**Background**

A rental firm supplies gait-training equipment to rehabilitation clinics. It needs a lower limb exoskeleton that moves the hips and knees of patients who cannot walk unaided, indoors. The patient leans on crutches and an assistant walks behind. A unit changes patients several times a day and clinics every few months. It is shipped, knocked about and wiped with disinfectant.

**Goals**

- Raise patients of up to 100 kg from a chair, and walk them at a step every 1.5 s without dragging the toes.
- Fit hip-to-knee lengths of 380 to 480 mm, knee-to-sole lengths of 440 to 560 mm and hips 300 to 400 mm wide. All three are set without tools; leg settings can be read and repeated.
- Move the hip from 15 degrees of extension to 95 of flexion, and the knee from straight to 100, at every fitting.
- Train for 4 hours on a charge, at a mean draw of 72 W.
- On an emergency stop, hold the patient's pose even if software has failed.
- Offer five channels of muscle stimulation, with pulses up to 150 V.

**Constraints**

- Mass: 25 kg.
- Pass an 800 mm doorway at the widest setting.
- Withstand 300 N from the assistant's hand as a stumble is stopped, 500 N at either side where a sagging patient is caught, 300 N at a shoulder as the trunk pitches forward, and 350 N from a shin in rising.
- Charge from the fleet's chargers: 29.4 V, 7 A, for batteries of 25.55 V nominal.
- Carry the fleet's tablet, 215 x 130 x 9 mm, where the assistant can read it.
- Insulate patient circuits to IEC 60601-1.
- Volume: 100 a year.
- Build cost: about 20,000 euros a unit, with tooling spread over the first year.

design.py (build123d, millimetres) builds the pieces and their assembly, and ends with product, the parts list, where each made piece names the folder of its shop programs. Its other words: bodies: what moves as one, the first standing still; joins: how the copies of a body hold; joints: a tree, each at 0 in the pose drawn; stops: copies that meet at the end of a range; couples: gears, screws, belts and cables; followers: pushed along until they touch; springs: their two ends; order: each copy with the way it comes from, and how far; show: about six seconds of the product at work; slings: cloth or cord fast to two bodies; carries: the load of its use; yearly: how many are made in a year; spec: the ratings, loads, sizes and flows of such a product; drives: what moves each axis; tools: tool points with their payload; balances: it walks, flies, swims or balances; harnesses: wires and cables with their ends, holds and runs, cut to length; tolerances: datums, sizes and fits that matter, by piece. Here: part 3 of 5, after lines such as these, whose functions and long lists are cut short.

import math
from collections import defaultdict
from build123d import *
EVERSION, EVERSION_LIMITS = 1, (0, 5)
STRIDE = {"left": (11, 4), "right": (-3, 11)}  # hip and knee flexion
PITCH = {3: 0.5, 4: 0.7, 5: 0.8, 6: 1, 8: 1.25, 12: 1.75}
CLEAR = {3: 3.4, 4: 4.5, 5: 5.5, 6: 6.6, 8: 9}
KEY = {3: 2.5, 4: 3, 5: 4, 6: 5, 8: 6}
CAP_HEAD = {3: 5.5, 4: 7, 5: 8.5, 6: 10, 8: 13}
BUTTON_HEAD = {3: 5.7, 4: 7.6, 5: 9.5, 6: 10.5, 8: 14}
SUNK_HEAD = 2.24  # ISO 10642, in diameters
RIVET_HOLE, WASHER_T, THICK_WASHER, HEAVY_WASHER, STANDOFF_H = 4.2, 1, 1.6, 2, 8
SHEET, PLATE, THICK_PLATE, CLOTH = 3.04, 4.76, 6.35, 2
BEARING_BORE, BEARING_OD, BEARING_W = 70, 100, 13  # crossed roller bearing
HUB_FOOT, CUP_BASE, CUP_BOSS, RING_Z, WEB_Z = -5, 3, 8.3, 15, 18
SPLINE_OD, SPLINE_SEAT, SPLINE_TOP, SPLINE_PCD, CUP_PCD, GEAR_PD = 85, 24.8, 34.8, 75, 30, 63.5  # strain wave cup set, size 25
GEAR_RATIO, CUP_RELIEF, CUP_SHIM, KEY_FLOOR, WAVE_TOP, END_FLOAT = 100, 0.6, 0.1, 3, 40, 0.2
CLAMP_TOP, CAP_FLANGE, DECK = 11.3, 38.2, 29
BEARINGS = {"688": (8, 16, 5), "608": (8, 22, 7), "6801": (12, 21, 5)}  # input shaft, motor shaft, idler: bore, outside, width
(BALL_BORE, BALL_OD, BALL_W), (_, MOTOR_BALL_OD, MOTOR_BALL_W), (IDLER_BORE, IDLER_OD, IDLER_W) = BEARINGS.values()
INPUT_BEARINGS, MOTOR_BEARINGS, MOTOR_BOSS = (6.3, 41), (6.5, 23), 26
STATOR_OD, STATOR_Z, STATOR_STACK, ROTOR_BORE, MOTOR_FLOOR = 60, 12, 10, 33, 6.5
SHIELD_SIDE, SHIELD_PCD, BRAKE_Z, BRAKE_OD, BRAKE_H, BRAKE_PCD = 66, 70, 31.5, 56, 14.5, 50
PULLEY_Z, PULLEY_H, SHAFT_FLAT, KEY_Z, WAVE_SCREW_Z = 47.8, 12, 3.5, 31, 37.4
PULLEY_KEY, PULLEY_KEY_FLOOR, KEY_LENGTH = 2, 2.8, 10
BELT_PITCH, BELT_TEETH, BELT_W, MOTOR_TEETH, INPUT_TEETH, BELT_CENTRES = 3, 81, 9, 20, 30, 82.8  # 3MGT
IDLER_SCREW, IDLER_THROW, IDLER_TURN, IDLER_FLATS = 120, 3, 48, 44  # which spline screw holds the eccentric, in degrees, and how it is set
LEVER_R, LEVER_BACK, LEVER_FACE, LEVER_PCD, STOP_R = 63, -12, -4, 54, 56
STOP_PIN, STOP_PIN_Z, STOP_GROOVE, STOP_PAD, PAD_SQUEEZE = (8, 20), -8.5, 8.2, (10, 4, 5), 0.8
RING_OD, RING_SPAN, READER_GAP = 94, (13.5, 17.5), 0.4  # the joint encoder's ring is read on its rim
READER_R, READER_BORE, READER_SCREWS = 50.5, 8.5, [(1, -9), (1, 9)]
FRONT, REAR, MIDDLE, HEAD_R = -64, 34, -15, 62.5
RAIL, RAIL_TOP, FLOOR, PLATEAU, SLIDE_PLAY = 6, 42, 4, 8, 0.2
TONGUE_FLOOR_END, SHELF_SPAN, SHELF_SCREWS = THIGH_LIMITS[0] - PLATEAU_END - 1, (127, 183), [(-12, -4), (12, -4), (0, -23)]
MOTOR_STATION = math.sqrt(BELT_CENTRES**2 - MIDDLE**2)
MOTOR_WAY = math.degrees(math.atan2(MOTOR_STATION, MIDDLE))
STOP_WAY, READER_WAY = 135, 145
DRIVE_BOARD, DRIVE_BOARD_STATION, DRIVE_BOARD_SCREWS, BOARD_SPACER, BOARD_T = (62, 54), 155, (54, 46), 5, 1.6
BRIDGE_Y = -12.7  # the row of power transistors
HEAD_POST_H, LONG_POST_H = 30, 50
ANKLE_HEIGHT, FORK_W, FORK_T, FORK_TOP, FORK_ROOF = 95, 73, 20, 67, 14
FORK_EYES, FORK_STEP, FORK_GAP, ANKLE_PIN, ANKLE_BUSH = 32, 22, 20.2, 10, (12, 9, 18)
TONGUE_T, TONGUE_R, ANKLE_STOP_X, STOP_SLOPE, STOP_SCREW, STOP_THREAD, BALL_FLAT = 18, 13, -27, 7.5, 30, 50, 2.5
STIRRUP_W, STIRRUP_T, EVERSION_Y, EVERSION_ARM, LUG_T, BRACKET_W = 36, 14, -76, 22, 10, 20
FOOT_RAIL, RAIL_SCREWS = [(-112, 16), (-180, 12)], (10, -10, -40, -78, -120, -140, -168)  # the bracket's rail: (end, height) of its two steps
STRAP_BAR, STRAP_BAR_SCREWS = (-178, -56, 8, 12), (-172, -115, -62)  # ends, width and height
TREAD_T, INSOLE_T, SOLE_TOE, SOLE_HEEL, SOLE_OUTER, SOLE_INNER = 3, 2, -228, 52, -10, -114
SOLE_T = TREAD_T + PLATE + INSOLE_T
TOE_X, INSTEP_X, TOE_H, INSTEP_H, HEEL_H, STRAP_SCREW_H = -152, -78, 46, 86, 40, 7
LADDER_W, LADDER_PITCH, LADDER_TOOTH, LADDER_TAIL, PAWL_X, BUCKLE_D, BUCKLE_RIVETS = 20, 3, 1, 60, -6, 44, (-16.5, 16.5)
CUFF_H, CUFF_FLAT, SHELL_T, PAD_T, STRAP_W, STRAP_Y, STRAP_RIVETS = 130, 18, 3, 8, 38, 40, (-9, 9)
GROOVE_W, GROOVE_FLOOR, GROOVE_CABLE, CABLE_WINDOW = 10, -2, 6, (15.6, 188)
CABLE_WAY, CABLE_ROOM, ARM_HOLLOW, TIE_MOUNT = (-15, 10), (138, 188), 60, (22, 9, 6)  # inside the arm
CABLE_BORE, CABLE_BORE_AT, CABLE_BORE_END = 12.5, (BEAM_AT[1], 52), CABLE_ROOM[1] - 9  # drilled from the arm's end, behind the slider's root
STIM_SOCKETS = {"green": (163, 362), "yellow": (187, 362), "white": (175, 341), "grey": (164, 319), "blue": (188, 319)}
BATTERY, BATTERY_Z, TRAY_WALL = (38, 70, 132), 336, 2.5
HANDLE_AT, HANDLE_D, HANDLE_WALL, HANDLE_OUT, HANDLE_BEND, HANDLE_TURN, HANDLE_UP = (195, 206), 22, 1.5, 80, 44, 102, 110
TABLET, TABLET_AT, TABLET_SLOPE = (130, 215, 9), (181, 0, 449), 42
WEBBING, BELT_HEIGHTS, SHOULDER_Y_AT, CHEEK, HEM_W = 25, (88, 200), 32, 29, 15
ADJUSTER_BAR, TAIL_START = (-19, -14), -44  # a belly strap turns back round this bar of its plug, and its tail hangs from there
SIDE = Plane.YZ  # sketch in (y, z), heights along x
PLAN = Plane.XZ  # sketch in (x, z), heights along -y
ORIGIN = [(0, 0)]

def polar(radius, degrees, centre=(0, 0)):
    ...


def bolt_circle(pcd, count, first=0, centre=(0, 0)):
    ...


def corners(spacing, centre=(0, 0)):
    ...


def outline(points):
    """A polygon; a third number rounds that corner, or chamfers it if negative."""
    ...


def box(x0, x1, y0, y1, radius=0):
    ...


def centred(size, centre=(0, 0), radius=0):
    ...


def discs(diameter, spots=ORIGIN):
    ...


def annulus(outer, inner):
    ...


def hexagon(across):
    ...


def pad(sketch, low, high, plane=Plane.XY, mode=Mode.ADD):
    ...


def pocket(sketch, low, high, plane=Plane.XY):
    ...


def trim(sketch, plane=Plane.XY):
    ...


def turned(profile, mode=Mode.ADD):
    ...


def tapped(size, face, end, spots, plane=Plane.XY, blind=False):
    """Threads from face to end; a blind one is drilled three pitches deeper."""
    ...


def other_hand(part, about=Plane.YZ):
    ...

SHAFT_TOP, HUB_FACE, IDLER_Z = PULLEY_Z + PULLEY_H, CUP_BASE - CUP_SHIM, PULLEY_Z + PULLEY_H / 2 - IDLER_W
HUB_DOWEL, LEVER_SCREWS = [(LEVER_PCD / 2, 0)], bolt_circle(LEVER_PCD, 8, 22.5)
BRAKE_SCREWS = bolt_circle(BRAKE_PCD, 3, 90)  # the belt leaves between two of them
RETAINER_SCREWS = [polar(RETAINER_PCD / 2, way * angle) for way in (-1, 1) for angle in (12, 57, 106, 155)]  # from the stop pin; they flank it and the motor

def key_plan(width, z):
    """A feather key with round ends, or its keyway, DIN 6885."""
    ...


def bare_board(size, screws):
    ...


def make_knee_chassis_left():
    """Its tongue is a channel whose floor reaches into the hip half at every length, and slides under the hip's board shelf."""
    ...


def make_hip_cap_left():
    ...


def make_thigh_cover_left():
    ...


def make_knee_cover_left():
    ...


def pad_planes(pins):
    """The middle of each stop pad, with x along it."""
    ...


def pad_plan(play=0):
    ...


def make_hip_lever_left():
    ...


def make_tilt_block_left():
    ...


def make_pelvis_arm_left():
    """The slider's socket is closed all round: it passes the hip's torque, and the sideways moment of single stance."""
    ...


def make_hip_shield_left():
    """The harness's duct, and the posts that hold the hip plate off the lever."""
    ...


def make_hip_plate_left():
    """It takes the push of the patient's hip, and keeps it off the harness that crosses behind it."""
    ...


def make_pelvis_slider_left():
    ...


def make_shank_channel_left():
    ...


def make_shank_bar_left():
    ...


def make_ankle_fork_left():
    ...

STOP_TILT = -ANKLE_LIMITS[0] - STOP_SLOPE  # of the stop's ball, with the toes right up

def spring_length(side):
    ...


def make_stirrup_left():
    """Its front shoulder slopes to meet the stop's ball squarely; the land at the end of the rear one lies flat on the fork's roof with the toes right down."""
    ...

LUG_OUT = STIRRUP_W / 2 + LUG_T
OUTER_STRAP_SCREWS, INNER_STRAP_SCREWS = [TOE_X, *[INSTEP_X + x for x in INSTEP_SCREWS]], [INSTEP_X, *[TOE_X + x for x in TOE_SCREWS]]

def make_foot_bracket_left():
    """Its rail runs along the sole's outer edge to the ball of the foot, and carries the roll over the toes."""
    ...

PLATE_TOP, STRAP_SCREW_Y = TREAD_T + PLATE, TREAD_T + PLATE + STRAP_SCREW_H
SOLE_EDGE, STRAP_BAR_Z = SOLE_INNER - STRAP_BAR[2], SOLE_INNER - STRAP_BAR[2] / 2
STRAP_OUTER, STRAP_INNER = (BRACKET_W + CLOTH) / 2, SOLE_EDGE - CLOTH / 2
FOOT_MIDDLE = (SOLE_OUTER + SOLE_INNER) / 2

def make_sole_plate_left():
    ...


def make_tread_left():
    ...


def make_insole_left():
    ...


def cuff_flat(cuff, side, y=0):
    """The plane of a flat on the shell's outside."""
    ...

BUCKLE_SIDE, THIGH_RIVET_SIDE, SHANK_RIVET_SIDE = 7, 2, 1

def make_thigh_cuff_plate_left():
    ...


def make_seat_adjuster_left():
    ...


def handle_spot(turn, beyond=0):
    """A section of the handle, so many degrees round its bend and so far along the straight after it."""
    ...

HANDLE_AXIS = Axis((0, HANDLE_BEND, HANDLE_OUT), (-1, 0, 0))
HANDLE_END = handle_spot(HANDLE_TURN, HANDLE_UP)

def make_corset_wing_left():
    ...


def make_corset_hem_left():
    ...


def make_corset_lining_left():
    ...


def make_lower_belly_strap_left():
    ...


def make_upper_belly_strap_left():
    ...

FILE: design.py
def make_knee_chassis_right():
    return other_hand(make_knee_chassis_left())


def make_hip_cap_right():
    return other_hand(make_hip_cap_left())


def make_thigh_cover_right():
    return other_hand(make_thigh_cover_left())


def make_knee_cover_right():
    return other_hand(make_knee_cover_left())


def make_hip_lever_right():
    return other_hand(make_hip_lever_left())


def make_tilt_block_right():
    return other_hand(make_tilt_block_left())


def make_pelvis_arm_right():
    return other_hand(make_pelvis_arm_left())


def make_hip_shield_right():
    return other_hand(make_hip_shield_left())


def make_hip_plate_right():
    return other_hand(make_hip_plate_left())


def make_pelvis_slider_right():
    return other_hand(make_pelvis_slider_left())


def make_shank_channel_right():
    return other_hand(make_shank_channel_left())


def make_shank_bar_right():
    return other_hand(make_shank_bar_left())


def make_ankle_fork_right():
    return other_hand(make_ankle_fork_left())


def make_stirrup_right():
    return other_hand(make_stirrup_left())


def make_foot_bracket_right():
    return other_hand(make_foot_bracket_left())


def make_sole_plate_right():
    return other_hand(make_sole_plate_left())


def make_tread_right():
    return other_hand(make_tread_left())


def make_insole_right():
    return other_hand(make_insole_left())


def make_thigh_cuff_plate_right():
    return other_hand(make_thigh_cuff_plate_left())


def make_seat_adjuster_right():
    return other_hand(make_seat_adjuster_left())


def make_corset_wing_right():
    return other_hand(make_corset_wing_left(), Plane.XZ)


def make_corset_hem_right():
    return other_hand(make_corset_hem_left(), Plane.XZ)


def make_lower_belly_strap_right():
    return other_hand(make_lower_belly_strap_left(), Plane.XZ)


def make_upper_belly_strap_right():
    return other_hand(make_upper_belly_strap_left(), Plane.XZ)


def make_corset_lining_right():
    return other_hand(make_corset_lining_left(), Plane.XZ)


# ---------------------------------------------------------------- bought parts

def make_screw(standard, size, length):
    """ISO 4762 socket head, ISO 7380 button head, ISO 10642 countersunk and ISO 4026 set screws."""
    r, tip = size / 2, [(0, -length), (size / 2, -length, -0.12 * size)]
    with BuildPart() as screw:
        if standard == "ISO4762":
            turned(tip + [(r, 0), (CAP_HEAD[size] / 2, 0), (CAP_HEAD[size] / 2, size, -0.1 * size), (0, size)])
            pocket(hexagon(KEY[size]), 0.45 * size, size)
        elif standard == "ISO7380":
            turned(tip + [(r, 0), (BUTTON_HEAD[size] / 2, 0), (BUTTON_HEAD[size] / 2, 0.1 * size), (0.62 * size, 0.55 * size, 0.4 * size), (0, 0.55 * size)])
            pocket(hexagon(0.8 * KEY[size]), 0.2 * size, size)
        elif standard == "ISO10642":
            turned(tip + [(r, r - SUNK_HEAD * r), (SUNK_HEAD * r, 0), (0, 0)])
            pocket(hexagon(0.8 * KEY[size]), -0.44 * size, 0)
        else:
            turned(tip + [(r, 0), (0, 0)])
            pocket(hexagon(r), -0.39 * length, 0)
    return screw.part


def round_part(profile):
    with BuildPart() as part:
        turned(profile)
    return part.part


def make_ring(bore, outside, low, high):
    """Washers, spacers, inserts, seals, bearing rings and springs."""
    return round_part([(bore / 2, low), (outside / 2, low), (outside / 2, high), (bore / 2, high)])


def make_dowel(size, length):
    return round_part([(0, 0), (size / 2, 0, -size / 10), (size / 2, length, -size / 10), (0, length)])


def make_window_grommet():
    width, length = CABLE_WINDOW
    with BuildPart() as grommet:
        pad(centred(CABLE_WINDOW, radius=5), 0, SHEET - 0.3, PLAN)
        pad(centred((width + 5, length + 5), radius=7.5), -1, 0, PLAN)
        pocket(centred((width - 1.6, length - 1.6), radius=4.2), -1, SHEET, PLAN)
    return grommet.part


def make_lock_nut():
    with BuildPart() as nut:
        turned([(2, 0), (4.1, 0, -0.5), (4.1, 3.2, -0.5), (3.3, 3.2), (3.3, 5, -0.5), (2, 5)])
        trim(hexagon(7))
    return nut.part


def make_tapping_screw():
    return round_part([(0, -9.5), (0.3, -9.5), (1.45, -7.2), (1.45, 0), (2.75, 0), (2.75, 2.4, 1), (0, 2.4)])


def make_rivet(grip):
    return round_part([(0, -grip - 2.4), (3.5, -grip - 2.4, 2.3), (3.5, -grip), (2, -grip), (2, 0), (3.5, 0), (3.5, 2.4, 2.3), (0, 2.4)])


def make_clinch_nut():
    return round_part([(2.5, -0.9), (3.2, -0.9), (3.2, 0), (4.35, 0), (4.35, 2), (2.5, 2)])


def make_flanged_bush():
    (outside, length, flange), bore = ANKLE_BUSH, ANKLE_PIN / 2 + 0.02
    return round_part([(bore, 1 - length), (outside / 2, 1 - length, -0.4), (outside / 2, 0), (flange / 2, 0), (flange / 2, 1), (bore, 1)])


def make_ankle_stop():
    """An M12 screw with a flattened ball in its tip, which swivels by 9 degrees."""
    top = STOP_SCREW - BALL_FLAT
    with BuildPart() as screw:
        Sphere(4.35)
        pocket(discs(10), -5, -BALL_FLAT, Plane.XY.rotated((0, STOP_TILT, 0)))
        turned([(0, -1), (6, -1, -1.2), (6, top), (0, top)])
        pocket(hexagon(6), top - 6, top)
    return screw.part

def make_shoulder_screw():
    with BuildPart() as screw:
        turned([(0, -29), (4, -29, -0.6), (4, -16), (4.99, -16), (4.99, 0), (8, 0), (8, 7, -0.6), (0, 7)])
        pocket(hexagon(5), 3, 7)
    return screw.part


def make_post(height):
    with BuildPart() as post:
        pad(hexagon(5.5), 0, height)
        pad(discs(3), -6, 0)
        pocket(discs(3), height - 10, height)
    return post.part


def make_parallel_key(width, z, floor):
    with BuildPart() as key:
        pad(key_plan(width, z), -floor, -floor - width, PLAN)
    return key.part


def make_stop_pad():
    with BuildPart() as buffer:
        pad(pad_plan(), 0, STOP_PAD[2])
    return buffer.part


def make_roller_outer_ring():
    track, middle = 42.35, BEARING_W / 2
    return round_part([(track, 0), (BEARING_OD / 2, 0, -0.65), (BEARING_OD / 2, BEARING_W, -0.65), (track, BEARING_W), (track, middle + 3.5), (track + 3.5, middle), (track, middle - 3.5)])


def make_roller_inner_ring():
    track, middle = 41.85, BEARING_W / 2
    return round_part([(BEARING_BORE / 2, 0, -0.65), (track, 0), (track, middle - 3.7), (track + 3.7, middle), (track, middle + 3.7), (track, BEARING_W), (BEARING_BORE / 2, BEARING_W, -0.65)])


def make_ball_outer_ring(bore, outside, width):
    ring = 0.16 * (outside - bore)
    lip, land = bore / 2 + ring + 0.05, outside / 2 - ring
    return round_part([(lip, 0.3), (land, 0.3), (land, 0), (outside / 2, 0, -0.2), (outside / 2, width, -0.2), (land, width), (land, width - 0.3), (lip, width - 0.3)])


def make_ball_inner_ring(bore, outside, width):
    land = bore / 2 + 0.16 * (outside - bore)
    return round_part([(bore / 2, 0, -0.2), (land, 0), (land, width), (bore / 2, width, -0.2)])


def make_circular_spline():
    with BuildPart() as spline:
        turned([(0.501 * GEAR_PD, SPLINE_SEAT), (SPLINE_OD / 2, SPLINE_SEAT, -0.8), (SPLINE_OD / 2, SPLINE_TOP, -0.8), (0.501 * GEAR_PD, SPLINE_TOP)])
        pocket(discs(CLEAR[4], bolt_circle(SPLINE_PCD, 12)), SPLINE_SEAT, SPLINE_TOP)
    return spline.part


def make_flexspline():
    r = 0.4965 * GEAR_PD
    with BuildPart() as cup:
        turned([(10, CUP_BASE), (20, CUP_BASE), (20, CUP_BASE + 0.4), (r - 0.4, CUP_BASE + 0.4, -2.7), (r - 0.4, SPLINE_SEAT - 0.8), (r, SPLINE_SEAT), (r, SPLINE_TOP),
                (r - 1.15, SPLINE_TOP), (r - 1.15, CUP_BASE + 1.15, -2.3), (20, CUP_BASE + 1.15), (20, CUP_BOSS), (10, CUP_BOSS, -0.3)])
        pocket(discs(CLEAR[4], bolt_circle(CUP_PCD, 8)), CUP_BASE, CUP_BOSS)
    return cup.part


def make_wave_generator():
    track, middle = 0.41 * GEAR_PD, (SPLINE_SEAT + SPLINE_TOP) / 2
    with BuildPart() as plug:
        turned([(5.5, SPLINE_SEAT, -0.3), (0.475 * GEAR_PD, SPLINE_SEAT), (0.475 * GEAR_PD, SPLINE_TOP - 0.3), (12.55, SPLINE_TOP - 0.3), (12.55, 40), (5.5, 40)])
        pocket(annulus(2 * track + 3.6, 2 * track - 3.6), middle, SPLINE_TOP)
        with Locations((0, 0, middle)):
            with PolarLocations(track, 23):
                Sphere(2.2)
        pocket(box(-2, 2, 0, 7.3), SPLINE_SEAT, 40)
        tapped(4, 13, 0, [(0, WAVE_SCREW_Z)], SIDE)
    return plug.part


def make_stator():
    with BuildPart() as stack:
        pad(annulus(STATOR_OD, 43), STATOR_Z, STATOR_Z + STATOR_STACK)
        with Locations((0, 0, STATOR_Z + STATOR_STACK / 2)):
            with PolarLocations(21.5, 18):
                Box(2.4, 1.2, STATOR_STACK, mode=Mode.SUBTRACT)
    return stack.part


WINDING_TOP = STATOR_Z + STATOR_STACK + 4.5


def make_windings():
    with BuildPart() as windings:
        for root, end in ((STATOR_Z, STATOR_Z - 4.5), (STATOR_Z + STATOR_STACK, WINDING_TOP)):
            turned([(22.8, root), (28.2, root), (28.2, end, -1.3), (22.8, end, -1.3)])
            with Locations((0, 0, end)):
                with PolarLocations(25.5, 18):
                    Box(7.4, 0.9, 6.7, mode=Mode.SUBTRACT)
    return windings.part


def make_rotor():
    with BuildPart() as rotor:
        pad(annulus(41.8, ROTOR_BORE), STATOR_Z - 2, STATOR_Z + STATOR_STACK + 2)
        chamfer(rotor.edges().filter_by(GeomType.CIRCLE).group_by(SortBy.RADIUS)[0], 0.3)
        with Locations((0, 0, STATOR_Z + STATOR_STACK / 2)):
            with PolarLocations(20.9, 20):
                Box(4.8, 0.5, STATOR_STACK + 4, mode=Mode.SUBTRACT)
    return rotor.part


def make_brake_body():
    """Its bore passes over the encoder ring."""
    with BuildPart() as body:
        turned([(10.5, BRAKE_Z), (BRAKE_OD / 2, BRAKE_Z), (BRAKE_OD / 2, BRAKE_Z + BRAKE_H, -0.5), (10.5, BRAKE_Z + BRAKE_H)])
        pocket(discs(44), BRAKE_Z + 1.5, BRAKE_Z + 4.2)
        pocket(discs(CLEAR[3], BRAKE_SCREWS), BRAKE_Z, BRAKE_Z + BRAKE_H)
    return body.part


def make_brake_disc():
    with BuildPart() as disc:
        turned([(4.02, BRAKE_Z + 1.6), (21, BRAKE_Z + 1.6), (21, BRAKE_Z + 4.1), (7, BRAKE_Z + 4.1), (7, BRAKE_Z + 12), (4.02, BRAKE_Z + 12)])
        pad(box(SHAFT_FLAT + 0.02, 5, -3, 3), BRAKE_Z + 1.6, BRAKE_Z + 12)
    return disc.part


ENCODER_Z = BRAKE_Z + BRAKE_H + BOARD_T
ENCODER_SOCKET = (-9, 21, ENCODER_Z + 2.2)
READER_SOCKET = (2, 0, 7)


def make_motor_encoder():
    with BuildPart() as reader:
        pad(annulus(BRAKE_OD, 23), BRAKE_Z + BRAKE_H, ENCODER_Z)
        pad(box(-3, 3, 11.5, 15), ENCODER_Z, ENCODER_Z + 1.2)
        pad(box(ENCODER_SOCKET[0] - 5.5, ENCODER_SOCKET[0] + 5.5, 16, ENCODER_SOCKET[1]), ENCODER_Z, ENCODER_Z + 4.4)
        pocket(discs(CLEAR[3], BRAKE_SCREWS), BRAKE_Z, ENCODER_Z)
    return reader.part


def make_joint_encoder():
    with BuildPart() as reader:
        pad(box(-4.5, 5, -12.5, 12.5, 4), 0, 2.5)
        pad(discs(READER_BORE - 0.2) & box(RING_OD / 2 + READER_GAP - READER_R, 5, -5, 5), RING_SPAN[0] - DECK, 0)  # the sensor is in the flat
        pad(centred((5, 11), READER_SOCKET), 2.5, READER_SOCKET[2])
        pocket(discs(3.2, READER_SCREWS), 0, 2.5)
    return reader.part


def make_joint_encoder_ring():
    bore, rim, (low, high) = BEARING_BORE / 2 + 0.015, RING_OD / 2, RING_SPAN
    return round_part([(bore, RING_Z), (rim - 2, RING_Z), (rim - 2, low), (rim, low), (rim, high), (rim - 2, high), (rim - 2, RING_Z + 1.2), (bore, RING_Z + 1.2)])


def pitch_radius(teeth):
    return teeth * BELT_PITCH / (2 * math.pi)


def make_pulley(teeth):
    r = pitch_radius(teeth) - 0.381
    with BuildPart() as pulley:
        with BuildSketch():
            Circle(r)
            with PolarLocations(r, teeth):
                add(outline([(0.3, 1), (-1.28, 0.92, 0.88), (-1.28, -0.92, 0.88), (0.3, -1)]), mode=Mode.SUBTRACT)
        extrude(amount=PULLEY_H)
        for z in (0, PULLEY_H - 1):
            pad(discs(2 * r + 3.5), z, z + 1)
        pocket(discs(BALL_BORE + 0.02), 0, PULLEY_H)
        pocket(box(-PULLEY_KEY / 2, PULLEY_KEY / 2, 0, BALL_BORE / 2 + 1), 0, PULLEY_H)
        tapped(4, r + 1, 0, [(0, PULLEY_H / 2)], SIDE)
    return pulley.part


# The belt runs clockwise round these wheels, as (centre, pitch radius); the idler bears on its back.
IDLER_PIVOT = polar(SPLINE_PCD / 2, 180 + MOTOR_WAY - IDLER_SCREW, (BELT_CENTRES, 0))
BELT_BACK = 0.8
WHEELS = [((0, 0), pitch_radius(MOTOR_TEETH)), (polar(IDLER_THROW, IDLER_TURN, IDLER_PIVOT), -IDLER_OD / 2 - BELT_BACK), ((BELT_CENTRES, 0), pitch_radius(INPUT_TEETH))]


def belt_stretches():
    """For each wheel: centre, radius, the direction of the belt's outward normal where it arrives, and the lengths of its wrap and of the run that follows."""
    runs = []
    for (a, ra), (b, rb) in zip(WHEELS, WHEELS[1:] + WHEELS[:1]):
        span = math.dist(a, b)
        runs.append((math.atan2(b[1] - a[1], b[0] - a[0]) + math.acos((ra - rb) / span), math.sqrt(span**2 - (ra - rb) ** 2)))
    return [(centre, r, math.degrees(on), (on - off) * r % abs(math.tau * r), run) for (centre, r), (on, _), (off, run) in zip(WHEELS, runs[-1:] + runs[:-1], runs)]


BELT = belt_stretches()
BELT_MARKS = [sum(wrap + run for *_, wrap, run in BELT[:k]) for k in range(len(BELT) + 1)]


def belt_point(along, out):
    """A point so far along the belt, and so far outside its pitch line."""
    mark, (centre, r, on, wrap, _) = max(stretch for stretch in zip(BELT_MARKS, BELT) if stretch[0] <= along)
    angle = on - math.degrees(min(along - mark, wrap) / r)
    return polar(max(along - mark - wrap, 0), angle - 90, polar(r + out, angle, centre))


def make_belt():
    flank = [(0.5, -1.45), (0.85, -0.95), (1, -0.39)]
    tooth = [(-u, h) for u, h in flank[::-1]] + flank
    wraps = [[belt_point(mark + share * wrap, BELT_BACK) for share in (0, 0.5, 1)] for mark, (*_, wrap, _) in zip(BELT_MARKS, BELT)]
    with BuildPart() as belt:
        with BuildSketch():
            with BuildLine():
                for wrap, following in zip(wraps, wraps[1:] + wraps[:1]):
                    ThreePointArc(*wrap)
                    Line(wrap[-1], following[0])
            make_face()
            Polygon(*[belt_point((k + 0.5) * BELT_PITCH + u, h) for k in range(BELT_TEETH) for u, h in tooth][::-1], align=None, mode=Mode.SUBTRACT)
        extrude(amount=BELT_W / 2, both=True, dir=(0, 0, 1))
    return belt.part


def make_friction_shim():
    with BuildPart() as shim:
        pad(annulus(40, 20.2), HUB_FACE, CUP_BASE)
        pocket(discs(CLEAR[4], bolt_circle(CUP_PCD, 8)), HUB_FACE, CUP_BASE)
    return shim.part


def make_thermal_pad():
    with BuildPart() as gap_filler:
        pad(centred((36, 10)), 0, BOARD_SPACER)
    return gap_filler.part


def make_cam_lever(stud):
    """Thrust washer, cam and handle on an M6 stud."""
    with BuildPart() as lever:
        pad(discs(16), 0, 5)
        pad(outline([(-7, 5, 5), (7, 5, 4), (12, 11, 8), (42, 7, 1.5), (42, 11, 1.5), (4, 18, 14), (-7, 18, 6)]), -6.5, 6.5, PLAN)
        pad(discs(6, [(0, 11.5)]), -7, 7, PLAN)
        pad(discs(6), -stud, 0)
    return lever.part


PLUNGER_STROKE = 4.5


def make_plunger_body():
    with BuildPart() as body:
        pad(hexagon(10), 0, 4)
        pad(discs(8), -5.8, 0)
        turned([(0, -6), (1.53, -6), (1.53, -4), (2.8, -4), (2.8, PLUNGER_STROKE - 2.5), (1.53, PLUNGER_STROKE - 2.5), (1.53, 4), (0, 4)], Mode.SUBTRACT)
    return body.part


def make_plunger_pin():
    return round_part([(0, -10), (1.5, -10, -0.4), (1.5, -4), (2.7, -4), (2.7, -2.5), (1.5, -2.5), (1.5, 4), (5, 4), (5, 8, 1.5), (8, 10, 1), (8, 14, 2), (0, 14)])


def make_ratchet_buckle():
    """The ladder runs along x over its base, under pawl and lever."""
    inside, over = LADDER_W / 2 + 0.4, 2 * CLOTH + LADDER_TOOTH + 0.4
    with BuildPart() as buckle:
        pad(discs(BUCKLE_D), 0, CLOTH)
        for way in (-1, 1):
            pocket(box(way * 8, way * BUCKLE_D, -inside, inside), 0, CLOTH)
            pad(outline([(-22, CLOTH), (18, CLOTH), (18, 9, 2), (-8, 14, 6), (-22, 9, 3)]), way * inside, way * (inside + 2.2), PLAN)
        pad(outline([(1, over), (20, over + 1), (20, 9, 1), (1, 12.5, 1)]), -inside, inside, PLAN)  # lever
        pad(outline([(-24, over + 0.6), (PAWL_X - LADDER_PITCH, over), (PAWL_X, 2 * CLOTH + 0.2), (PAWL_X, 13, 3), (-24, 9, 1)]), -inside, inside, PLAN)  # pawl
        pocket(discs(RIVET_HOLE, [(0, y) for y in BUCKLE_RIVETS]), 0, CLOTH)
    return buckle.part


def make_belt_buckle():
    half = (WEBBING + 1) / 2
    with BuildPart() as buckle:
        pad(centred((52, 32), radius=5), 0, 8)
        chamfer(buckle.edges().group_by(Axis.Z)[-1], 1.5)
        pocket(centred((3.5, WEBBING + 1), (20, 0), 1), 0, 8)
        pocket(box(-26, -10, -half, half), 0, 2 * CLOTH)  # the pull nips the tail under the plug's end
        pocket(box(-21, -10, -half, half), 0, 8)
        pad(box(*ADJUSTER_BAR, -half, half), 0, CLOTH)
        for way in (-1, 1):
            pocket(centred((14, 10), (0, way * 16), 4), 0, 8)
    return buckle.part


def make_buckle_socket():
    """The open halves of a belt buckle: the strap is at -x, the mouth or the prongs at +x."""
    with BuildPart() as socket:
        pad(centred((32, 32), radius=5), 0, 8)
        chamfer(socket.edges().group_by(Axis.Z)[-1], 1.2)
        pocket(centred((3.5, WEBBING + 1), (-10, 0), 1), 0, 8)
        pocket(box(-6, 16, -13.5, 13.5), 1.5, 6.5)
        for way in (-1, 1):
            pocket(centred((14, 10), (2, way * 16), 4), 0, 8)
    return socket.part


def make_buckle_plug():
    with BuildPart() as plug:
        pad(centred((20, 32), radius=4), 0, 8)
        for x in (-5, 2):  # the strap is threaded round the bar between these slots, which locks it at any length
            pocket(centred((3.5, WEBBING + 1), (x, 0), 1), 0, 8)
        pad(box(10, 30, -2, 2), 1.7, 6.3)
        for way in (-1, 1):
            pad(outline([(10, way * 10.5), (30, way * 10.5), (30, way * 12), (17.5, way * 15.5), (17.5, way * 13), (10, way * 13)]), 1.7, 6.3)
    return plug.part


def make_blanking_plug():
    ribs = (CABLE_BORE + 0.16) / 2
    return round_part([(0, 0), (5, 0), (5, -6), (ribs, -6, -0.5), (ribs, 0), (7, 0), (7, 1, -0.5), (0, 1)])


def make_tie_mount():
    length, width, height = TIE_MOUNT
    with BuildPart() as mount:
        pad(box(width / 2 - length, width / 2, -width / 2, width / 2, 2), 0, height)
        pocket(box(-15, -5, -2, 2), 0, height - 2)  # the tie passes under the bridge
        for x in (-15, -5):
            pocket(centred((2, 4), (x, 0)), 0, height)
        tapped(4, 0, height, ORIGIN)
    return mount.part


def make_grip():
    section, rib = annulus(30, HANDLE_D), annulus(33, 29)
    with BuildPart() as grip:
        revolve(handle_spot(20) * section, HANDLE_AXIS, HANDLE_TURN - 20)
        pad(section, -HANDLE_UP, -14, Plane(HANDLE_END))
        for spot in [handle_spot(turn) for turn in range(30, HANDLE_TURN - 5, 15)] + [handle_spot(HANDLE_TURN, s) for s in range(6, HANDLE_UP - 16, 12)]:
            pad(rib, -2, 2, Plane(spot))
    return grip.part


def make_panel_part(barrel, depth, bezel, button):
    """A socket or button: the panel's face is z = 0; button is its (diameter, height), a recess if the height is negative."""
    return round_part([(0, -depth), (barrel / 2, -depth), (barrel / 2, 0), (bezel / 2, 0), (bezel / 2, 3, -0.8), (button[0] / 2, 3), (button[0] / 2, button[1]), (0, button[1])])


def make_emergency_stop():
    return round_part([(0, -22), (8, -22), (8, 0), (10, 0), (10, 3), (6, 3), (6, 7), (13, 7), (13, 15, 4), (0, 15)])


def make_charge_bar():
    with BuildPart() as bar:
        pad(centred((20, 40), radius=3), 0, 4)
        pad(discs(16), -12, 0)
        for step in range(-2, 3):
            pocket(centred((12, 4), (0, 7 * step)), 3.5, 4)
    return bar.part


def make_module(size, screws, sockets):
    """A bought circuit board with its shield can and upright sockets."""
    with BuildPart() as module:
        add(bare_board(size, screws))
        pad(centred((30, 12), (0, 6)), BOARD_T, BOARD_T + 3)
        for x, *plan, height in sockets:
            pad(centred(plan, (x, -10)), BOARD_T, BOARD_T + height)
    return module.part


def make_battery():
    with BuildPart() as pack:
        pad(centred(BATTERY, radius=9), -BATTERY[2] / 2, BATTERY[2] / 2)
    return pack.part


def make_tablet():
    with BuildPart() as tablet:
        pad(centred(TABLET, radius=9), 0, TABLET[2])
        fillet(tablet.edges().group_by(Axis.Z)[0], 3)
        pocket(centred((108, 172)), TABLET[2] - 0.3, TABLET[2])
    return tablet.part


# ---------------------------------------------------------------- list of pieces

def made(material, finish, *names, paired=()):
    names = [*names, *[f"{name} {side}" for name in paired for side in STRIDE]]
    return {name: {"folder": name.lower().replace(" ", "_"), "material": material, "finish": finish} for name in names}


def unit(title, material, finish, grams, *threads):
    return {"bought": title, "material": material, "finish": finish, "grams": grams, **({"threads": list(threads)} if threads else {})}


def thread(male, size, start, end, pitch=None):
    start, end = ((0, 0, p) if isinstance(p, (int, float)) else p for p in (start, end))
    return {"male": male, "d": size, "pitch": pitch or PITCH[size], "from": start, "to": end}


REDUCER = "strain wave reducer CSF-25-100-2A, cup set, ratio 100, rated 67 N m"
MOTOR = "frameless torque motor 60 x 10, bore 33, 0.5 N m, 24 V winding, 210 W"
ROLLERS = "crossed roller bearing 70 x 100 x 13, split outer ring, 27.7 kN"
BRAKE = "slim spring-applied brake 1.3 N m, 24 V 7 W, bore 8 with flat, 56 x 14.5"
MOTOR_ENCODER = "incremental magnetic kit encoder with commutation, 5 V, 4096 steps, bore 8"
JOINT_ENCODER = "absolute magnetic ring encoder, read radially, 5 V, 16 bit, ring 70 x 94 x 4"
PLUNGER = "mini index plunger M8, pin 3, travel 4.5, with its spring"
BLACK, PLASTIC, BLACK_CLOTH, GREY_CLOTH = "black anodised", "#1b1b1d plastic", "#232325 fabric", "#8d909c fabric"

PIECES = {
    **made("aluminium 6061-T6", BLACK, "Pelvis beam", "Beam lid", "Beam saddle", "Bearing retainer", "Reducer cap", "Back slide", "Board shelf"),
    **made("aluminium 7075-T6", BLACK, "Cuff hoop", "Shank cuff plate", "Strap bar", "Strap anchor", "Shoulder bar",
           paired=("Pelvis arm", "Hip plate", "Hip chassis", "Knee chassis", "Thigh cuff plate", "Hip lever", "Tilt block", "Pelvis slider", "Shank channel", "Shank bar", "Ankle fork", "Stirrup", "Foot bracket", "Sole plate")),
    **made("aluminium 7075-T6", "aluminium", "Output hub", "Rotor hub", "Motor shield", "Idler eccentric"),
    **made("aluminium 5052-H32", BLACK, "Back frame"),
    **made("alloy steel 42CrMo4", "steel", "Clamp ring", "Input shaft", "Motor shaft", "Spring cup"),
    **made("stainless steel 304", "stainless steel", "Keeper", "Clamp nut"),
    **made("stainless steel 304", "black paint", "Handle tube", "Handle flange"),
    **made("PA12", PLASTIC, "Cable duct", "Cable clip", "Shank hood", "Battery tray", "Socket guard", "Handle head", "Tablet cradle", "Tablet jaw",
           paired=("Hip cap", "Thigh cover", "Knee cover", "Hip shield")),
    **made("ABS", PLASTIC, "Thigh shell", "Shank shell"),
    **made("PC-ABS V0", PLASTIC, "Lower back cover", "Upper back cover", "Lower cover rib", "Upper cover rib", "Cradle doubler"),
    **made("rubber", "black rubber", paired=("Tread",)),
    **made("fabric", BLACK_CLOTH, "Heel strap", "Thigh flap", "Shank flap", "Thigh strap", "Shank strap", "Corset belt", "Belly panel", "Shoulder strap", "Seat strap",
           "Toe strap", "Instep strap", paired=("Seat adjuster", "Corset wing", "Corset hem", "Lower belly strap", "Upper belly strap")),
    **made("foam", GREY_CLOTH, "Thigh pad", "Shank pad", "Back pad", paired=("Corset lining",)),  # faced with spacer mesh
    **made("foam", BLACK_CLOTH, "Lumbar panel", "Hip pad", "Battery pad", "Tablet pad", paired=("Insole",)),
    **made("FR4", "green plastic", "Drive board", "Power board", "Control board"),
    "Circular spline": unit(REDUCER, "cast iron", "grey steel", 210),
    "Flexspline": unit(REDUCER, "alloy steel", "bright steel", 84),
    "Wave generator": unit(REDUCER, "bearing steel", "bright steel", 126, thread(False, 4, (5.5, 0, WAVE_SCREW_Z), (12.55, 0, WAVE_SCREW_Z))),
    "Stator": unit(MOTOR, "laminated silicon steel", "steel", 68),
    "Windings": unit(MOTOR, "copper, potted", "copper", 70),
    "Rotor": unit(MOTOR, "steel ring with neodymium magnets", "nickel", 54),
    "Roller outer ring": unit(ROLLERS, "bearing steel", "ground steel", 200),
    "Roller inner ring": unit(ROLLERS, "bearing steel", "ground steel", 150),
    **{f"Ball {ring} ring {size}": {"bought": f"BEARING {size}"} for size in BEARINGS for ring in ("outer", "inner")},
    "Brake body": unit(BRAKE, "mild steel S235", "zinc steel", 150),
    "Brake disc": unit(BRAKE, "steel hub with linings", "black linings", 16),
    "Motor encoder": unit(MOTOR_ENCODER, "FR4", "green plastic", 6),
    "Motor encoder ring": unit(MOTOR_ENCODER, "ferrite", "dark grey plastic", 4),
    "Joint encoder": unit(JOINT_ENCODER, "PBT-GF30", "black plastic", 4),
    "Joint encoder ring": unit(JOINT_ENCODER, "steel with magnetic rubber", "blackened steel", 32),
    "Output seal": unit("lip seal 80 x 92 x 2.5, NBR", "rubber NBR", "black rubber", 5),
    "Window grommet": unit("edge grommet strip for 3 mm sheet, EPDM, self-adhesive, 400 long", "rubber EPDM", "black rubber", 2.6),
    "Stop pad": unit("polyurethane buffer 10 x 4 x 5, round ends, 90 Shore A", "TPU", "yellow plastic", 0.2),
    "Stop pin": unit("hardened dowel pin 8 m6 x 20, steel, ISO 8734", "hardened steel, 60 HRC", "ground steel", 7.8),
    "Peel shim": unit("laminated peel shim 70 x 80, sold 0.8 thick, peeled to 0.53, aluminium, leaves of 0.025", "aluminium", "aluminium", 1.7),
    "Friction shim": unit("diamond-coated friction shim 20 x 40 x 0.1 for strain wave size 25", "spring steel", "grey steel", 0.6),
    "Thrust shim": unit("hardened shim ring 8 x 13 x 0.8", "spring steel", "steel", 0.5),
    "Thermal pad": unit("self-adhesive thermal gap pad 36 x 10 x 6, 3 W/mK, squeezed to 5", "silicone", "#7f9fc0 rubber", 6),
    "Parallel key": unit("feather key 4 x 4 x 10, round ends, DIN 6885", "steel C45", "steel", 1.1),
    "Pulley key": unit("feather key 2 x 2 x 10, round ends, DIN 6885", "steel C45", "steel", 0.3),
    **{name: unit(f"timing pulley 3MGT, {teeth} teeth, 9 mm belt, bore 8 with keyway, without hub", "aluminium", "aluminium", grams,
                  thread(False, 4, (4, 0, PULLEY_H / 2), (pitch_radius(teeth) - 1.7, 0, PULLEY_H / 2)))
       for name, teeth, grams in (("Motor pulley", MOTOR_TEETH, 7), ("Input pulley", INPUT_TEETH, 17))},
    "Belt": unit("timing belt GT3 243-3MGT-9, round-tooth 3 mm, 9 wide, endless, 81 teeth, working pull 180 N", "rubber CR", "black rubber", 5),
    **{f"Cam lever {stud}": unit(f"cam lever with stud M6 x {stud}, handle 42", "aluminium", "black paint", 22 + stud // 5, thread(True, 6, 0, -stud)) for stud in (14, 20, 22, 32)},
    "Plunger body": unit(PLUNGER, "steel", "blackened steel", 4, thread(True, 8, 0, -5.8)),
    "Plunger pin": unit(PLUNGER, "steel", "black plastic", 3),
    "Tilt pivot": unit("fitted pivot screw M8, ground shoulder 10 x 16, class 12.9", "alloy steel", "blackened steel", 25, thread(True, 8, -16, -29)),
    "Ankle bush": unit("flanged composite bush 10 x 12 x 9, flange 18", "steel lined with bronze and PTFE", "grey steel", 3.2),
    "Ankle pin": unit("hardened dowel pin 10 m6 x 32, steel, ISO 8734", "hardened steel, 60 HRC", "ground steel", 19.5),
    "Ankle stop": unit("ball-ended thrust screw M12 x 30, flat swivel ball, 18 kN", "alloy steel", "blackened steel", 20, thread(True, 12, STOP_SCREW - BALL_FLAT, -1)),
    **{f"Rear ankle spring {side}": unit(f"die spring ISO 10243 light, 12.5 x 64, 9.3 N/mm, fitted at {spring_length(side):.0f}", "spring steel", "green paint", 16) for side in STRIDE},
    **{f"Post {height}": unit(f"aluminium spacer post M3 x {height}, stud 6, tapped 10 deep, hexagon 5.5", "aluminium", "aluminium", 0.07 * height,
                              thread(True, 3, 0, -6), thread(False, 3, height, height - 10)) for height in (HEAD_POST_H, LONG_POST_H)},
    "Board spacer": unit("aluminium round spacer M3 x 5, plain, outside 6", "aluminium", "aluminium", 0.3),
    "Ratchet buckle": unit("ratchet buckle for 20 mm ladder strap, on a round base to rivet or sew", "PA6", "black plastic", 14),
    **{f"{name} ladder": unit(f"toothed ladder strap 20 mm, pitch 3, cut to {length}", "TPU", "black plastic", round(0.06 * length, 1))
       for name, length in (("Thigh", 215), ("Shank", 193), ("Toe", 166), ("Instep", 189))},
    "Belt buckle": unit("side-release buckle 25 mm with adjusting plug, acetal, black, closed", "acetal (POM)", "black plastic", 9),
    "Buckle socket": unit("socket half of a side-release buckle 25 mm, acetal, black", "acetal (POM)", "black plastic", 4.5),
    "Buckle plug": unit("adjusting plug half of a side-release buckle 25 mm, acetal, black", "acetal (POM)", "black plastic", 4.5),
    "Anchor sleeve": unit("round steel spacer M5 x 5, plain, outside 8", "steel C45", "zinc steel", 1.1),
    "Anchor spacer": unit("aluminium round spacer M5 x 5, plain, outside 12", "aluminium", BLACK, 1.2),
    "Bar spacer": unit("aluminium round spacer M4 x 2, plain, outside 8", "aluminium", "aluminium", 0.2),
    "Heavy washer M5": unit("heavy washer DIN 7349 M5, 15 x 2, zinc steel", "mild steel", "zinc steel", 2.4),
    "Blanking plug": unit("ribbed blanking plug for a 12.5 hole, head 14", "LDPE", "black plastic", 0.4),
    "Tie mount": unit("cable tie mount with brass insert M4, 22 x 9 x 6, PA66", "PA6", "black plastic", 1.5, thread(False, 4, 0, TIE_MOUNT[2])),
    "Grip": unit("ribbed foam rubber grip for 22 mm tube, 155 long", "foam", "#39455f rubber", 25),
    "Battery": unit("lithium-ion battery pack 7S2P, 25.55 V 7 Ah, 20 A, with protection board and thermistor", "lithium-ion cells", "blue plastic", 730),
    "Computer": unit("single-board computer 65 x 32, 5 V 2 W, Wi-Fi and Bluetooth", "FR4", "green plastic", 14),
    "Stimulator": unit("isolated muscle stimulator module, 5 V 1.5 W, 5 channels of pulses to 150 V and 100 mA", "FR4", "green plastic", 25),
    "Tablet": unit("tablet computer 8 inch, 1280 x 800, wireless, with its own cell", "aluminium", "#4a5058 paint", 330),
    **{f"Socket {colour}": unit(f"medical push-pull panel socket M14, 2 pins, 400 V, {colour}", "PPSU", f"{colour} plastic", 4, thread(True, 14, 0, -16, 1)) for colour in STIM_SOCKETS},
    "Power button": unit("panel push button 16 mm, latching, 3 A, with green 5 V lamp", "stainless steel", "stainless steel", 14, thread(True, 16, 0, -22, 1)),
    "Stop button": unit("short panel push button 16 mm, momentary, 3 A", "aluminium", "black paint", 9, thread(True, 16, 0, -22, 1)),
    "Emergency stop": unit("emergency stop button 16 mm, 26 mm head, twist release, 2 NC, 3 A", "PA6", "red plastic", 16, thread(True, 16, 0, -22, 1)),
    "Charge socket": unit("charging panel socket 16 mm, 2 pins, 60 V 10 A", "brass", "nickel", 14, thread(True, 16, 0, -14, 1)),
    "Charge bar": unit("LED charge indicator, 5 segments, 5 V, panel mount M16", "PC", "dark green plastic", 7, thread(True, 16, 0, -12, 1)),
    **{f"Panel nut M{size}": unit(f"slotted ring nut M{size} x 1", "brass", "nickel", 2.5, thread(False, size, 0, 3, 1)) for size in (14, 16)},
    "Tapping screw": {"bought": "TAPPING 2.9x9.5"},
    "Washer M4": unit("large washer ISO7093 M4, 12 x 1, zinc steel", "mild steel", "zinc steel", 0.8),
    "Washer M5": unit("large washer ISO7093 M5, 15 x 1, zinc steel", "mild steel", "zinc steel", 1.2),
    "Guide sleeve": unit("round steel spacer M4 x 3.5, plain, outside 6", "mild steel", "zinc steel", 0.4),
    "Lock nut": {"bought": "ISO10511 M4"},
    "Rivet": {"bought": "RIVET 4x5"},
    "Strap rivet": {"bought": "RIVET 4x6"},
    "Washer M6": {"bought": "ISO7089 M6"},
    "Clinch nut": {"bought": "CLINCH M5"},
    "Clinch standoff": {"bought": "STANDOFF M3x8"},
    "Insert M3": {"bought": "INSERT M3x4"},
    "Insert M4": {"bought": "INSERT M4x6"},
    **{f"Dowel {size}": {"bought": f"ISO2338 {size}"} for size in ("6x12", "6x16", "8x55")},
}
# Screws in metal are fitted with medium threadlocker, except those that a setting loosens.
SCREWS = {"Cap": "ISO4762", "Button": "ISO7380", "Sunk": "ISO10642", "Set": "ISO4026"}


# ---------------------------------------------------------------- places, bodies and order of assembly

UP, DOWN, X, Y = Vector(0, 0, 1), Vector(0, 0, -1), Vector(1, 0, 0), Vector(0, 1, 0)
places, bodies = defaultdict(list), defaultdict(list, back=[])
order, joins, joints, stops, couples, followers, drives, springs, harnesses, insoles, payloads = ([] for _ in range(11))
benches = [order]
LIMB_KG = {"Thigh": 10, "Shank": 4.7, "Foot": 1.8}  # of a 100 kg patient in shoes
RAISED = {f"{side} hip": 60 - hip for side, (hip, _) in STRIDE.items()}  # legs and feet are set with the thighs raised, as on the donning stool


class Rig:
    """A frame on one body. Places are given as on the left leg; on the right one (hand -1) x and turns are reversed."""

    def __init__(self, frame, body, hand=1):
        self.frame, self.body, self.hand = frame, body, hand
        self.side = "left" if hand > 0 else "right"

    def own(self, vector):
        vector = Vector(vector)
        return Vector(self.hand * vector.X, vector.Y, vector.Z)

    def point(self, *at):
        return (self.frame * Pos(self.own(at))).position

    def way(self, vector):
        return self.point(*vector) - self.frame.position

    def at(self, x=0, y=0, z=0, turn=0, roll=0, body=None):
        return Rig(self.frame * Pos(self.own((x, y, z))) * Rot(roll, 0, self.hand * turn), body or self.body, self.hand)

    def on(self, plane):
        """The frame of a piece that is the same on both sides and lies on this plane."""
        return Rig(self.frame * Plane(self.own(plane.origin), self.own(plane.x_dir), self.own(plane.z_dir)).location, self.body)

    def plain(self, turn=0):
        return Rig(self.frame * Rot(0, 0, turn), self.body)

    def copy(self, piece, at=(0, 0, 0), up=UP):
        piece = piece if piece in PIECES else f"{piece} {self.side}"
        places[piece].append(self.frame * (Pos(self.own(at)) if up == UP else Plane(self.own(at), z_dir=self.own(up)).location))
        bodies[self.body].append(f"{piece}-{len(places[piece])}")
        return bodies[self.body][-1]

    def step(self, copies, source=UP, travel=70):
        benches[-1].append({"put": copies, "from": self.way(source), "travel": travel})

    def fit(self, piece, spots, up=UP, source=None, travel=70, **held):
        """Copies that go in together; held names the kind of join and its partner."""
        copies = [self.copy(piece, spot, up) for spot in spots]
        self.step(copies, up if source is None else source, travel)
        joins.extend([name, partner, kind] for name in copies for kind, partner in held.items())
        return copies

    def put(self, piece, source=UP, travel=70, **held):
        return self.fit(piece, [(0, 0, 0)], UP, source, travel, **held)[0]

    def wrap(self, piece, **held):
        """A belt, strap or pad that is laid round what is there."""
        name = self.put(piece, **held)
        benches[-1][-1] = {"put": [name], "in_place": "wound"}  # flexed into its place by hand
        return name

    def screws(self, kind, size, spots, up=UP):
        piece = f"{kind} screw {size}"
        PIECES[piece] = {"bought": f"{SCREWS[kind]} {size}", "finish": "zinc steel" if kind in ("Button", "Sunk") else "blackened steel"}
        return self.fit(piece, spots, up, travel=int(size.partition("x")[2]) + 12)

    def joint(self, name, kind, parent, axis, span=None, **more):
        """Hangs this body on another. A hinge's axis is reversed on the right, so that both legs count alike."""
        axis = self.way(axis) * (self.hand if kind == "hinge" else 1)
        joints.append({"name": name, "type": kind, "on": parent.body, "moves": self.body, "at": self.point(0, 0, 0), "axis": axis, **({"range": list(span)} if span else {}), **more})

    def setting(self, name, kind, parent, axis, span, clamp, ends=None, **more):
        """A joint that is set by hand: clamp holds it, and its travel ends where the clamp's screws meet the ends of their slot."""
        self.joint(name, kind, parent, axis, span, holds_by=clamp, **more)
        stops.extend({"joint": name, "at": value, "between": [end, clamp[1]]} for value, end in zip(span, ends or [clamp[0]] * 2))


def begin():
    benches.append([])


def finish(group):
    """Closes the sub-assembly that begin opened."""
    steps = benches.pop()
    order.append({"group": group, "steps": steps})
    return ["@" + group]


def level(spots, height, plane=Plane.XY):
    return [tuple(plane.from_local_coords((*spot, height))) for spot in spots]


def around(value, limits, share=1):
    return [share * (limit - value) for limit in limits]


def ball_bearing(size, outer, inner, z, source=UP):
    """Its outer and inner ring. Journals are k5, drawn at the nominal size"""
    rings = [outer.copy(f"Ball outer ring {size}", (0, 0, z)), inner.copy(f"Ball inner ring {size}", (0, 0, z))]
    outer.step(rings, source)
    return rings


def tooth_phase(wheel):
    """The direction from a pulley's axis to a groove opposite the belt's wrap, where its set screw is in reach."""
    centre, _, _, wrap, _ = BELT[wheel]
    x, y = belt_point(((BELT_MARKS[wheel] + wrap / 2) // BELT_PITCH + 0.5) * BELT_PITCH, 0)
    return math.degrees(math.atan2(y, x - centre[0])) + 180


def build_idler(name, pivot):
    """Two bearings on an eccentric, which is turned to tension the belt and locked by its screw. It takes belts from 242.6 to 246 long."""
    axle = pivot.at(IDLER_THROW)
    roller = axle.at(body=f"{name} idler")
    begin()
    eccentric = axle.put("Idler eccentric")
    for z in (IDLER_Z, IDLER_Z + IDLER_W):
        outer, inner = ball_bearing("6801", roller, axle, z)
        joins.append([inner, eccentric, "press"])
    axle.step(finish(f"{name} idler on its eccentric"))
    pivot.screws("Button", "M4x40", level(ORIGIN, IDLER_Z + 2 * IDLER_W))
    roller.joint(f"{name} idler", "hinge", pivot, UP)
    return outer


def build_knee_board(floor, chassis):
    floor.at(0, BRIDGE_Y).put("Thermal pad", glue=chassis)
    floor.fit("Board spacer", level(corners(DRIVE_BOARD_SCREWS), 0))
    return screw_board(floor.at(z=BOARD_SPACER), "M3x10")


def build_hip_board(name, floor):
    """It stands on a shelf, which overhangs the floor of the knee half."""
    begin()
    shelf = floor.put("Board shelf")
    floor.fit("Clinch standoff", level(corners(DRIVE_BOARD_SCREWS), 0), source=DOWN, press=shelf)
    floor.step(finish(f"{name} board shelf"))
    floor.screws("Sunk", "M3x10", level(SHELF_SCREWS, SHEET))
    floor.at(0, BRIDGE_Y, SHEET).put("Thermal pad", glue=shelf)
    return screw_board(floor.at(z=STANDOFF_H), "M3x8")


def screw_board(rig, size):
    return rig.put("Drive board"), rig.screws("Cap", size, level(corners(DRIVE_BOARD_SCREWS), BOARD_T))[-1]

def build_drive(name, housing, output, way, chassis):
    """Bearing, reducer, motor, brake, encoders, belt and board of one joint."""
    motor = housing.at(MIDDLE, way * MOTOR_STATION).plain(90 - 90 * way)
    belt_line = housing.on(Plane((MIDDLE, way * MOTOR_STATION, 0), (-MIDDLE, -way * MOTOR_STATION, 0), UP))
    front = -way * housing.hand
    rotor = belt_line.at(turn=front * tooth_phase(0), body=f"{name} rotor")
    shaft = belt_line.at(BELT_CENTRES, turn=front * tooth_phase(2), body=f"{name} input")
    clocked = housing.on(Plane.XY.rotated((0, 0, way * STOP_WAY)))
    output = output.on(Plane.XY)

    begin()
    hub = output.put("Output hub")
    output.fit("Dowel 6x12", level(HUB_DOWEL, HUB_FOOT - 6), source=DOWN, press=hub)
    output.put("Joint encoder ring", glue=hub)
    rings = [housing.copy("Roller outer ring"), output.copy("Roller inner ring")]
    housing.step(rings, DOWN)
    joins.extend([[rings[0], chassis, "press"], [rings[1], hub, "press"]])  # K6 and k5, clamped by retainer and lever; drawn at nominal sizes
    housing.step(finish(f"{name} output"), DOWN)
    retainer = clocked.put("Bearing retainer", DOWN)
    clocked.screws("Sunk", "M3x10", level(RETAINER_SCREWS, -SHEET), DOWN)
    clocked.put("Output seal", DOWN, glue=retainer)  # bedded in sealant, as the bore is laser-cut
    output.put("Peel shim", DOWN)  # peeled to 0.03 over the measured gap of 0.4 to 0.7, so that the lever nips the inner ring
    pin = clocked.at(STOP_R, 0, STOP_PIN_Z).put("Stop pin", DOWN, press=chassis)
    sensor = housing.on(Plane.XY.rotated((0, 0, way * READER_WAY))).at(READER_R, 0, DECK)
    reader = sensor.put("Joint encoder")
    sensor.screws("Cap", "M3x8", level(READER_SCREWS, 2.5))

    output.put("Friction shim")  # with it the eight screws carry 300 N m
    flexspline = output.put("Flexspline")
    clamp = output.put("Clamp ring")
    output.screws("Cap", "M4x16", level(bolt_circle(CUP_PCD, 8), CLAMP_TOP))
    housing.put("Circular spline")
    # Bearings are pressed on their shafts by the inner ring; the outer rings then slide into their seats with bearing compound.
    begin()
    spindle = shaft.put("Input shaft")
    outer, inner = ball_bearing("688", output, shaft, INPUT_BEARINGS[0], DOWN)
    joins.extend([[inner, spindle, "press"], [outer, clamp, "glue"]])
    shaft.put("Parallel key", Y, press=spindle)
    generator = shaft.put("Wave generator")
    shaft.screws("Set", "M4x6", [(11.49, 0, WAVE_SCREW_Z)], X)
    shaft.step(finish(f"{name} input shaft"))
    shaft.put("Thrust shim")
    begin()
    cap = housing.put("Reducer cap")
    joins.append([ball_bearing("688", housing, shaft, INPUT_BEARINGS[1], DOWN)[0], cap, "press"])
    housing.step(finish(f"{name} cap"))
    housing.screws("Cap", "M4x20", level(bolt_circle(SPLINE_PCD, 12, way * IDLER_SCREW)[1:], CAP_FLANGE))
    shaft.put("Pulley key", Y, 8, press=spindle)

    stator, windings = motor.copy("Stator"), motor.copy("Windings")
    motor.step([stator, windings])
    joins.append([stator, chassis, "glue"])
    begin()
    spindle = rotor.put("Motor shaft")
    carrier = rotor.put("Rotor hub", press=spindle)
    magnets = rotor.put("Rotor", DOWN, glue=carrier)
    bearings = [ball_bearing("608", motor, rotor, z, source) for z, source in zip(MOTOR_BEARINGS, (DOWN, UP))]
    rotor.step(finish(f"{name} motor rotor"))
    shield = motor.put("Motor shield")
    for (outer, inner), holder in zip(bearings, (chassis, shield)):
        joins.extend([[inner, spindle, "press"], [outer, holder, "glue"]])
    motor.screws("Cap", "M3x8", level(bolt_circle(SHIELD_PCD, 4, 45), BRAKE_Z))
    brake = motor.copy("Brake body")  # 195 N m at the joint
    motor.step([brake, rotor.copy("Brake disc")])
    encoder, ring = motor.copy("Motor encoder"), rotor.copy("Motor encoder ring")
    motor.step([encoder, ring])
    joins.append([ring, spindle, "glue"])
    motor.screws("Button", "M3x20", level(BRAKE_SCREWS, ENCODER_Z))
    rotor.put("Pulley key", Y, 8, press=spindle)

    begin()  # both pulleys are laid into the belt and go on their shafts together
    pulleys = [rig.at(z=PULLEY_Z).put(piece) for rig, piece in ((rotor, "Motor pulley"), (shaft, "Input pulley"))]
    belt = belt_line.at(z=PULLEY_Z + PULLEY_H / 2, roll=90 - 90 * front).wrap("Belt")
    housing.step(finish(f"{name} belt and pulleys"))
    for rig in (rotor, shaft):
        rig.screws("Set", "M4x4", [(SHAFT_FLAT + 4, 0, PULLEY_Z + PULLEY_H / 2)], X)
    idler = build_idler(name, belt_line.at(IDLER_PIVOT[0], front * IDLER_PIVOT[1], turn=front * IDLER_TURN))
    floor = housing.at(MIDDLE, way * DRIVE_BOARD_STATION, PLATEAU).plain(90 - 90 * way)
    board, last = build_knee_board(floor, chassis) if way > 0 else build_hip_board(name, floor)

    shaft.joint(f"{name} input", "hinge", housing, UP * housing.hand)
    rotor.joint(f"{name} rotor", "hinge", housing, UP * housing.hand)
    couples.append({"follows": f"{name} input", "drive": name, "ratio": -GEAR_RATIO, "between": [generator, flexspline], "unit": True})
    couples.append({"follows": f"{name} rotor", "drive": f"{name} input", "between": pulleys, "belt": belt})
    couples.append({"follows": f"{name} idler", "drive": f"{name} input", "between": [idler, pulleys[1]], "belt": belt, "crossed": True})  # it runs on the belt's back
    # 0.5 N m rated and 1.4 peak at 4000 rpm, through 150 to 1 at 70%
    drives.append({"joint": name, "by": [stator, magnets], "rated": 52, "peak": 147, "speed": 160, "brake": True})
    wire_drive(name, last, board, motor, sensor, front, shield, windings, brake, encoder, reader)
    return board, pin


def build_lever(rig, piece, pins):
    lever = rig.put(piece)
    return lever, [rig.on(plane).put("Stop pad", glue=lever) for plane in pad_planes(pins)]


def build_cuff(rig, limb, cuff, rivet_side, fixings):
    """Shell, straps and buckles are riveted up, then screwed to the cuff plate and padded."""
    begin()
    shell = rig.put(f"{limb} shell")
    for y in (-STRAP_Y, STRAP_Y):
        strap = rig.at(0, y).wrap(f"{limb} strap")
        anchor, buckle = (rig.on(cuff_flat(cuff, side, y)) for side in (rivet_side, BUCKLE_SIDE))
        anchor.fit("Washer M4", [(0, rivet, CLOTH) for rivet in STRAP_RIVETS], travel=20)
        anchor.fit("Strap rivet", [(0, rivet, CLOTH + WASHER_T) for rivet in STRAP_RIVETS], travel=20)
        buckle.put("Ratchet buckle")
        buckle.fit("Rivet", [(0, rivet, CLOTH) for rivet in BUCKLE_RIVETS], travel=20)
        rig.at(0, y).wrap(f"{limb} ladder", sew=strap)  # box-stitched through its plain root
    rig.put(f"{limb} flap", Y, 140, sew=strap)
    payloads.append({"on": shell, "at": rig.point(0, 0, 0), "payload_kg": LIMB_KG[limb]})
    mounts = [rig.on(cuff_flat(cuff, *fixing)) for fixing in fixings]
    mounts[0].step(finish(f"{rig.body} shell"), DOWN, 90)
    for mount in mounts:
        mount.fit("Washer M4", level(ORIGIN, -SHELL_T), DOWN, travel=20)
        mount.screws("Button", "M4x8", level(ORIGIN, -SHELL_T - WASHER_T), DOWN)
    rig.wrap(f"{limb} pad", glue=shell)  # on self-adhesive hook tape, over the screw heads


def build_foot(stirrup):
    side = stirrup.side
    pivot = stirrup.at(0, EVERSION_Y, roll=-EVERSION, body=f"{side} foot")
    foot = pivot.at(0, -EVERSION_Y)
    floor = foot.at(0, -ANKLE_HEIGHT - SOLE_T)
    begin()
    plate = floor.put("Sole plate")
    bracket = foot.put("Foot bracket", Y)
    floor.screws("Sunk", "M5x14", [(x, TREAD_T, 0) for x in RAIL_SCREWS], -Y)
    floor.on(Plane((0, PLATE_TOP, STRAP_BAR_Z), X, Y)).put("Strap bar")
    floor.screws("Sunk", "M3x12", [(x, TREAD_T, STRAP_BAR_Z) for x in STRAP_BAR_SCREWS], -Y)
    for kind, x, height, way in (("Toe", TOE_X, TOE_H, DOWN), ("Instep", INSTEP_X, INSTEP_H, UP)):
        arch = floor.at(x)
        strap = arch.put(f"{kind} strap", Y)
        arch.on(Plane((0, height + CLOTH / 2, FOOT_MIDDLE), way, Y)).put("Ratchet buckle", sew=strap)
        rack = arch.wrap(f"{kind} ladder")
    for screws, face, way in ((OUTER_STRAP_SCREWS, STRAP_OUTER + CLOTH / 2, UP), (INNER_STRAP_SCREWS, STRAP_INNER - CLOTH / 2, DOWN)):
        floor.fit("Washer M4", [(x, STRAP_SCREW_Y, face) for x in screws], way, travel=20)
        floor.screws("Button", "M4x10", [(x, STRAP_SCREW_Y, face + way.Z * WASHER_T) for x in screws], way)
    joins.append([floor.on(Plane((0, HEEL_H, 0))).wrap("Heel strap", sew=strap), rack, "sew"])
    floor.put("Tread", -Y, glue=plate)
    insoles.append(floor.put("Insole", -X, 300, glue=plate))
    payloads.append({"on": plate, "at": floor.point(-60, SOLE_T, FOOT_MIDDLE), "payload_kg": LIMB_KG["Foot"]})
    foot.step(finish(f"{side} sole"), -Y)
    pivot.fit("Dowel 8x55", [(-27.5, 0, 0)], X, press=bracket)
    for way in (-1, 1):
        washer, = stirrup.fit("Washer M6", [(way * LUG_OUT, EVERSION_Y + EVERSION_ARM, 0)], X * way, travel=20)
        lock, = stirrup.screws("Button", "M6x20", [(way * (LUG_OUT + THICK_WASHER), EVERSION_Y + EVERSION_ARM, 0)], X * way)
    pivot.setting(f"{side} eversion", "hinge", stirrup, -X, around(EVERSION, EVERSION_LIMITS), [washer, bracket], [lock] * 2, after=RAISED)
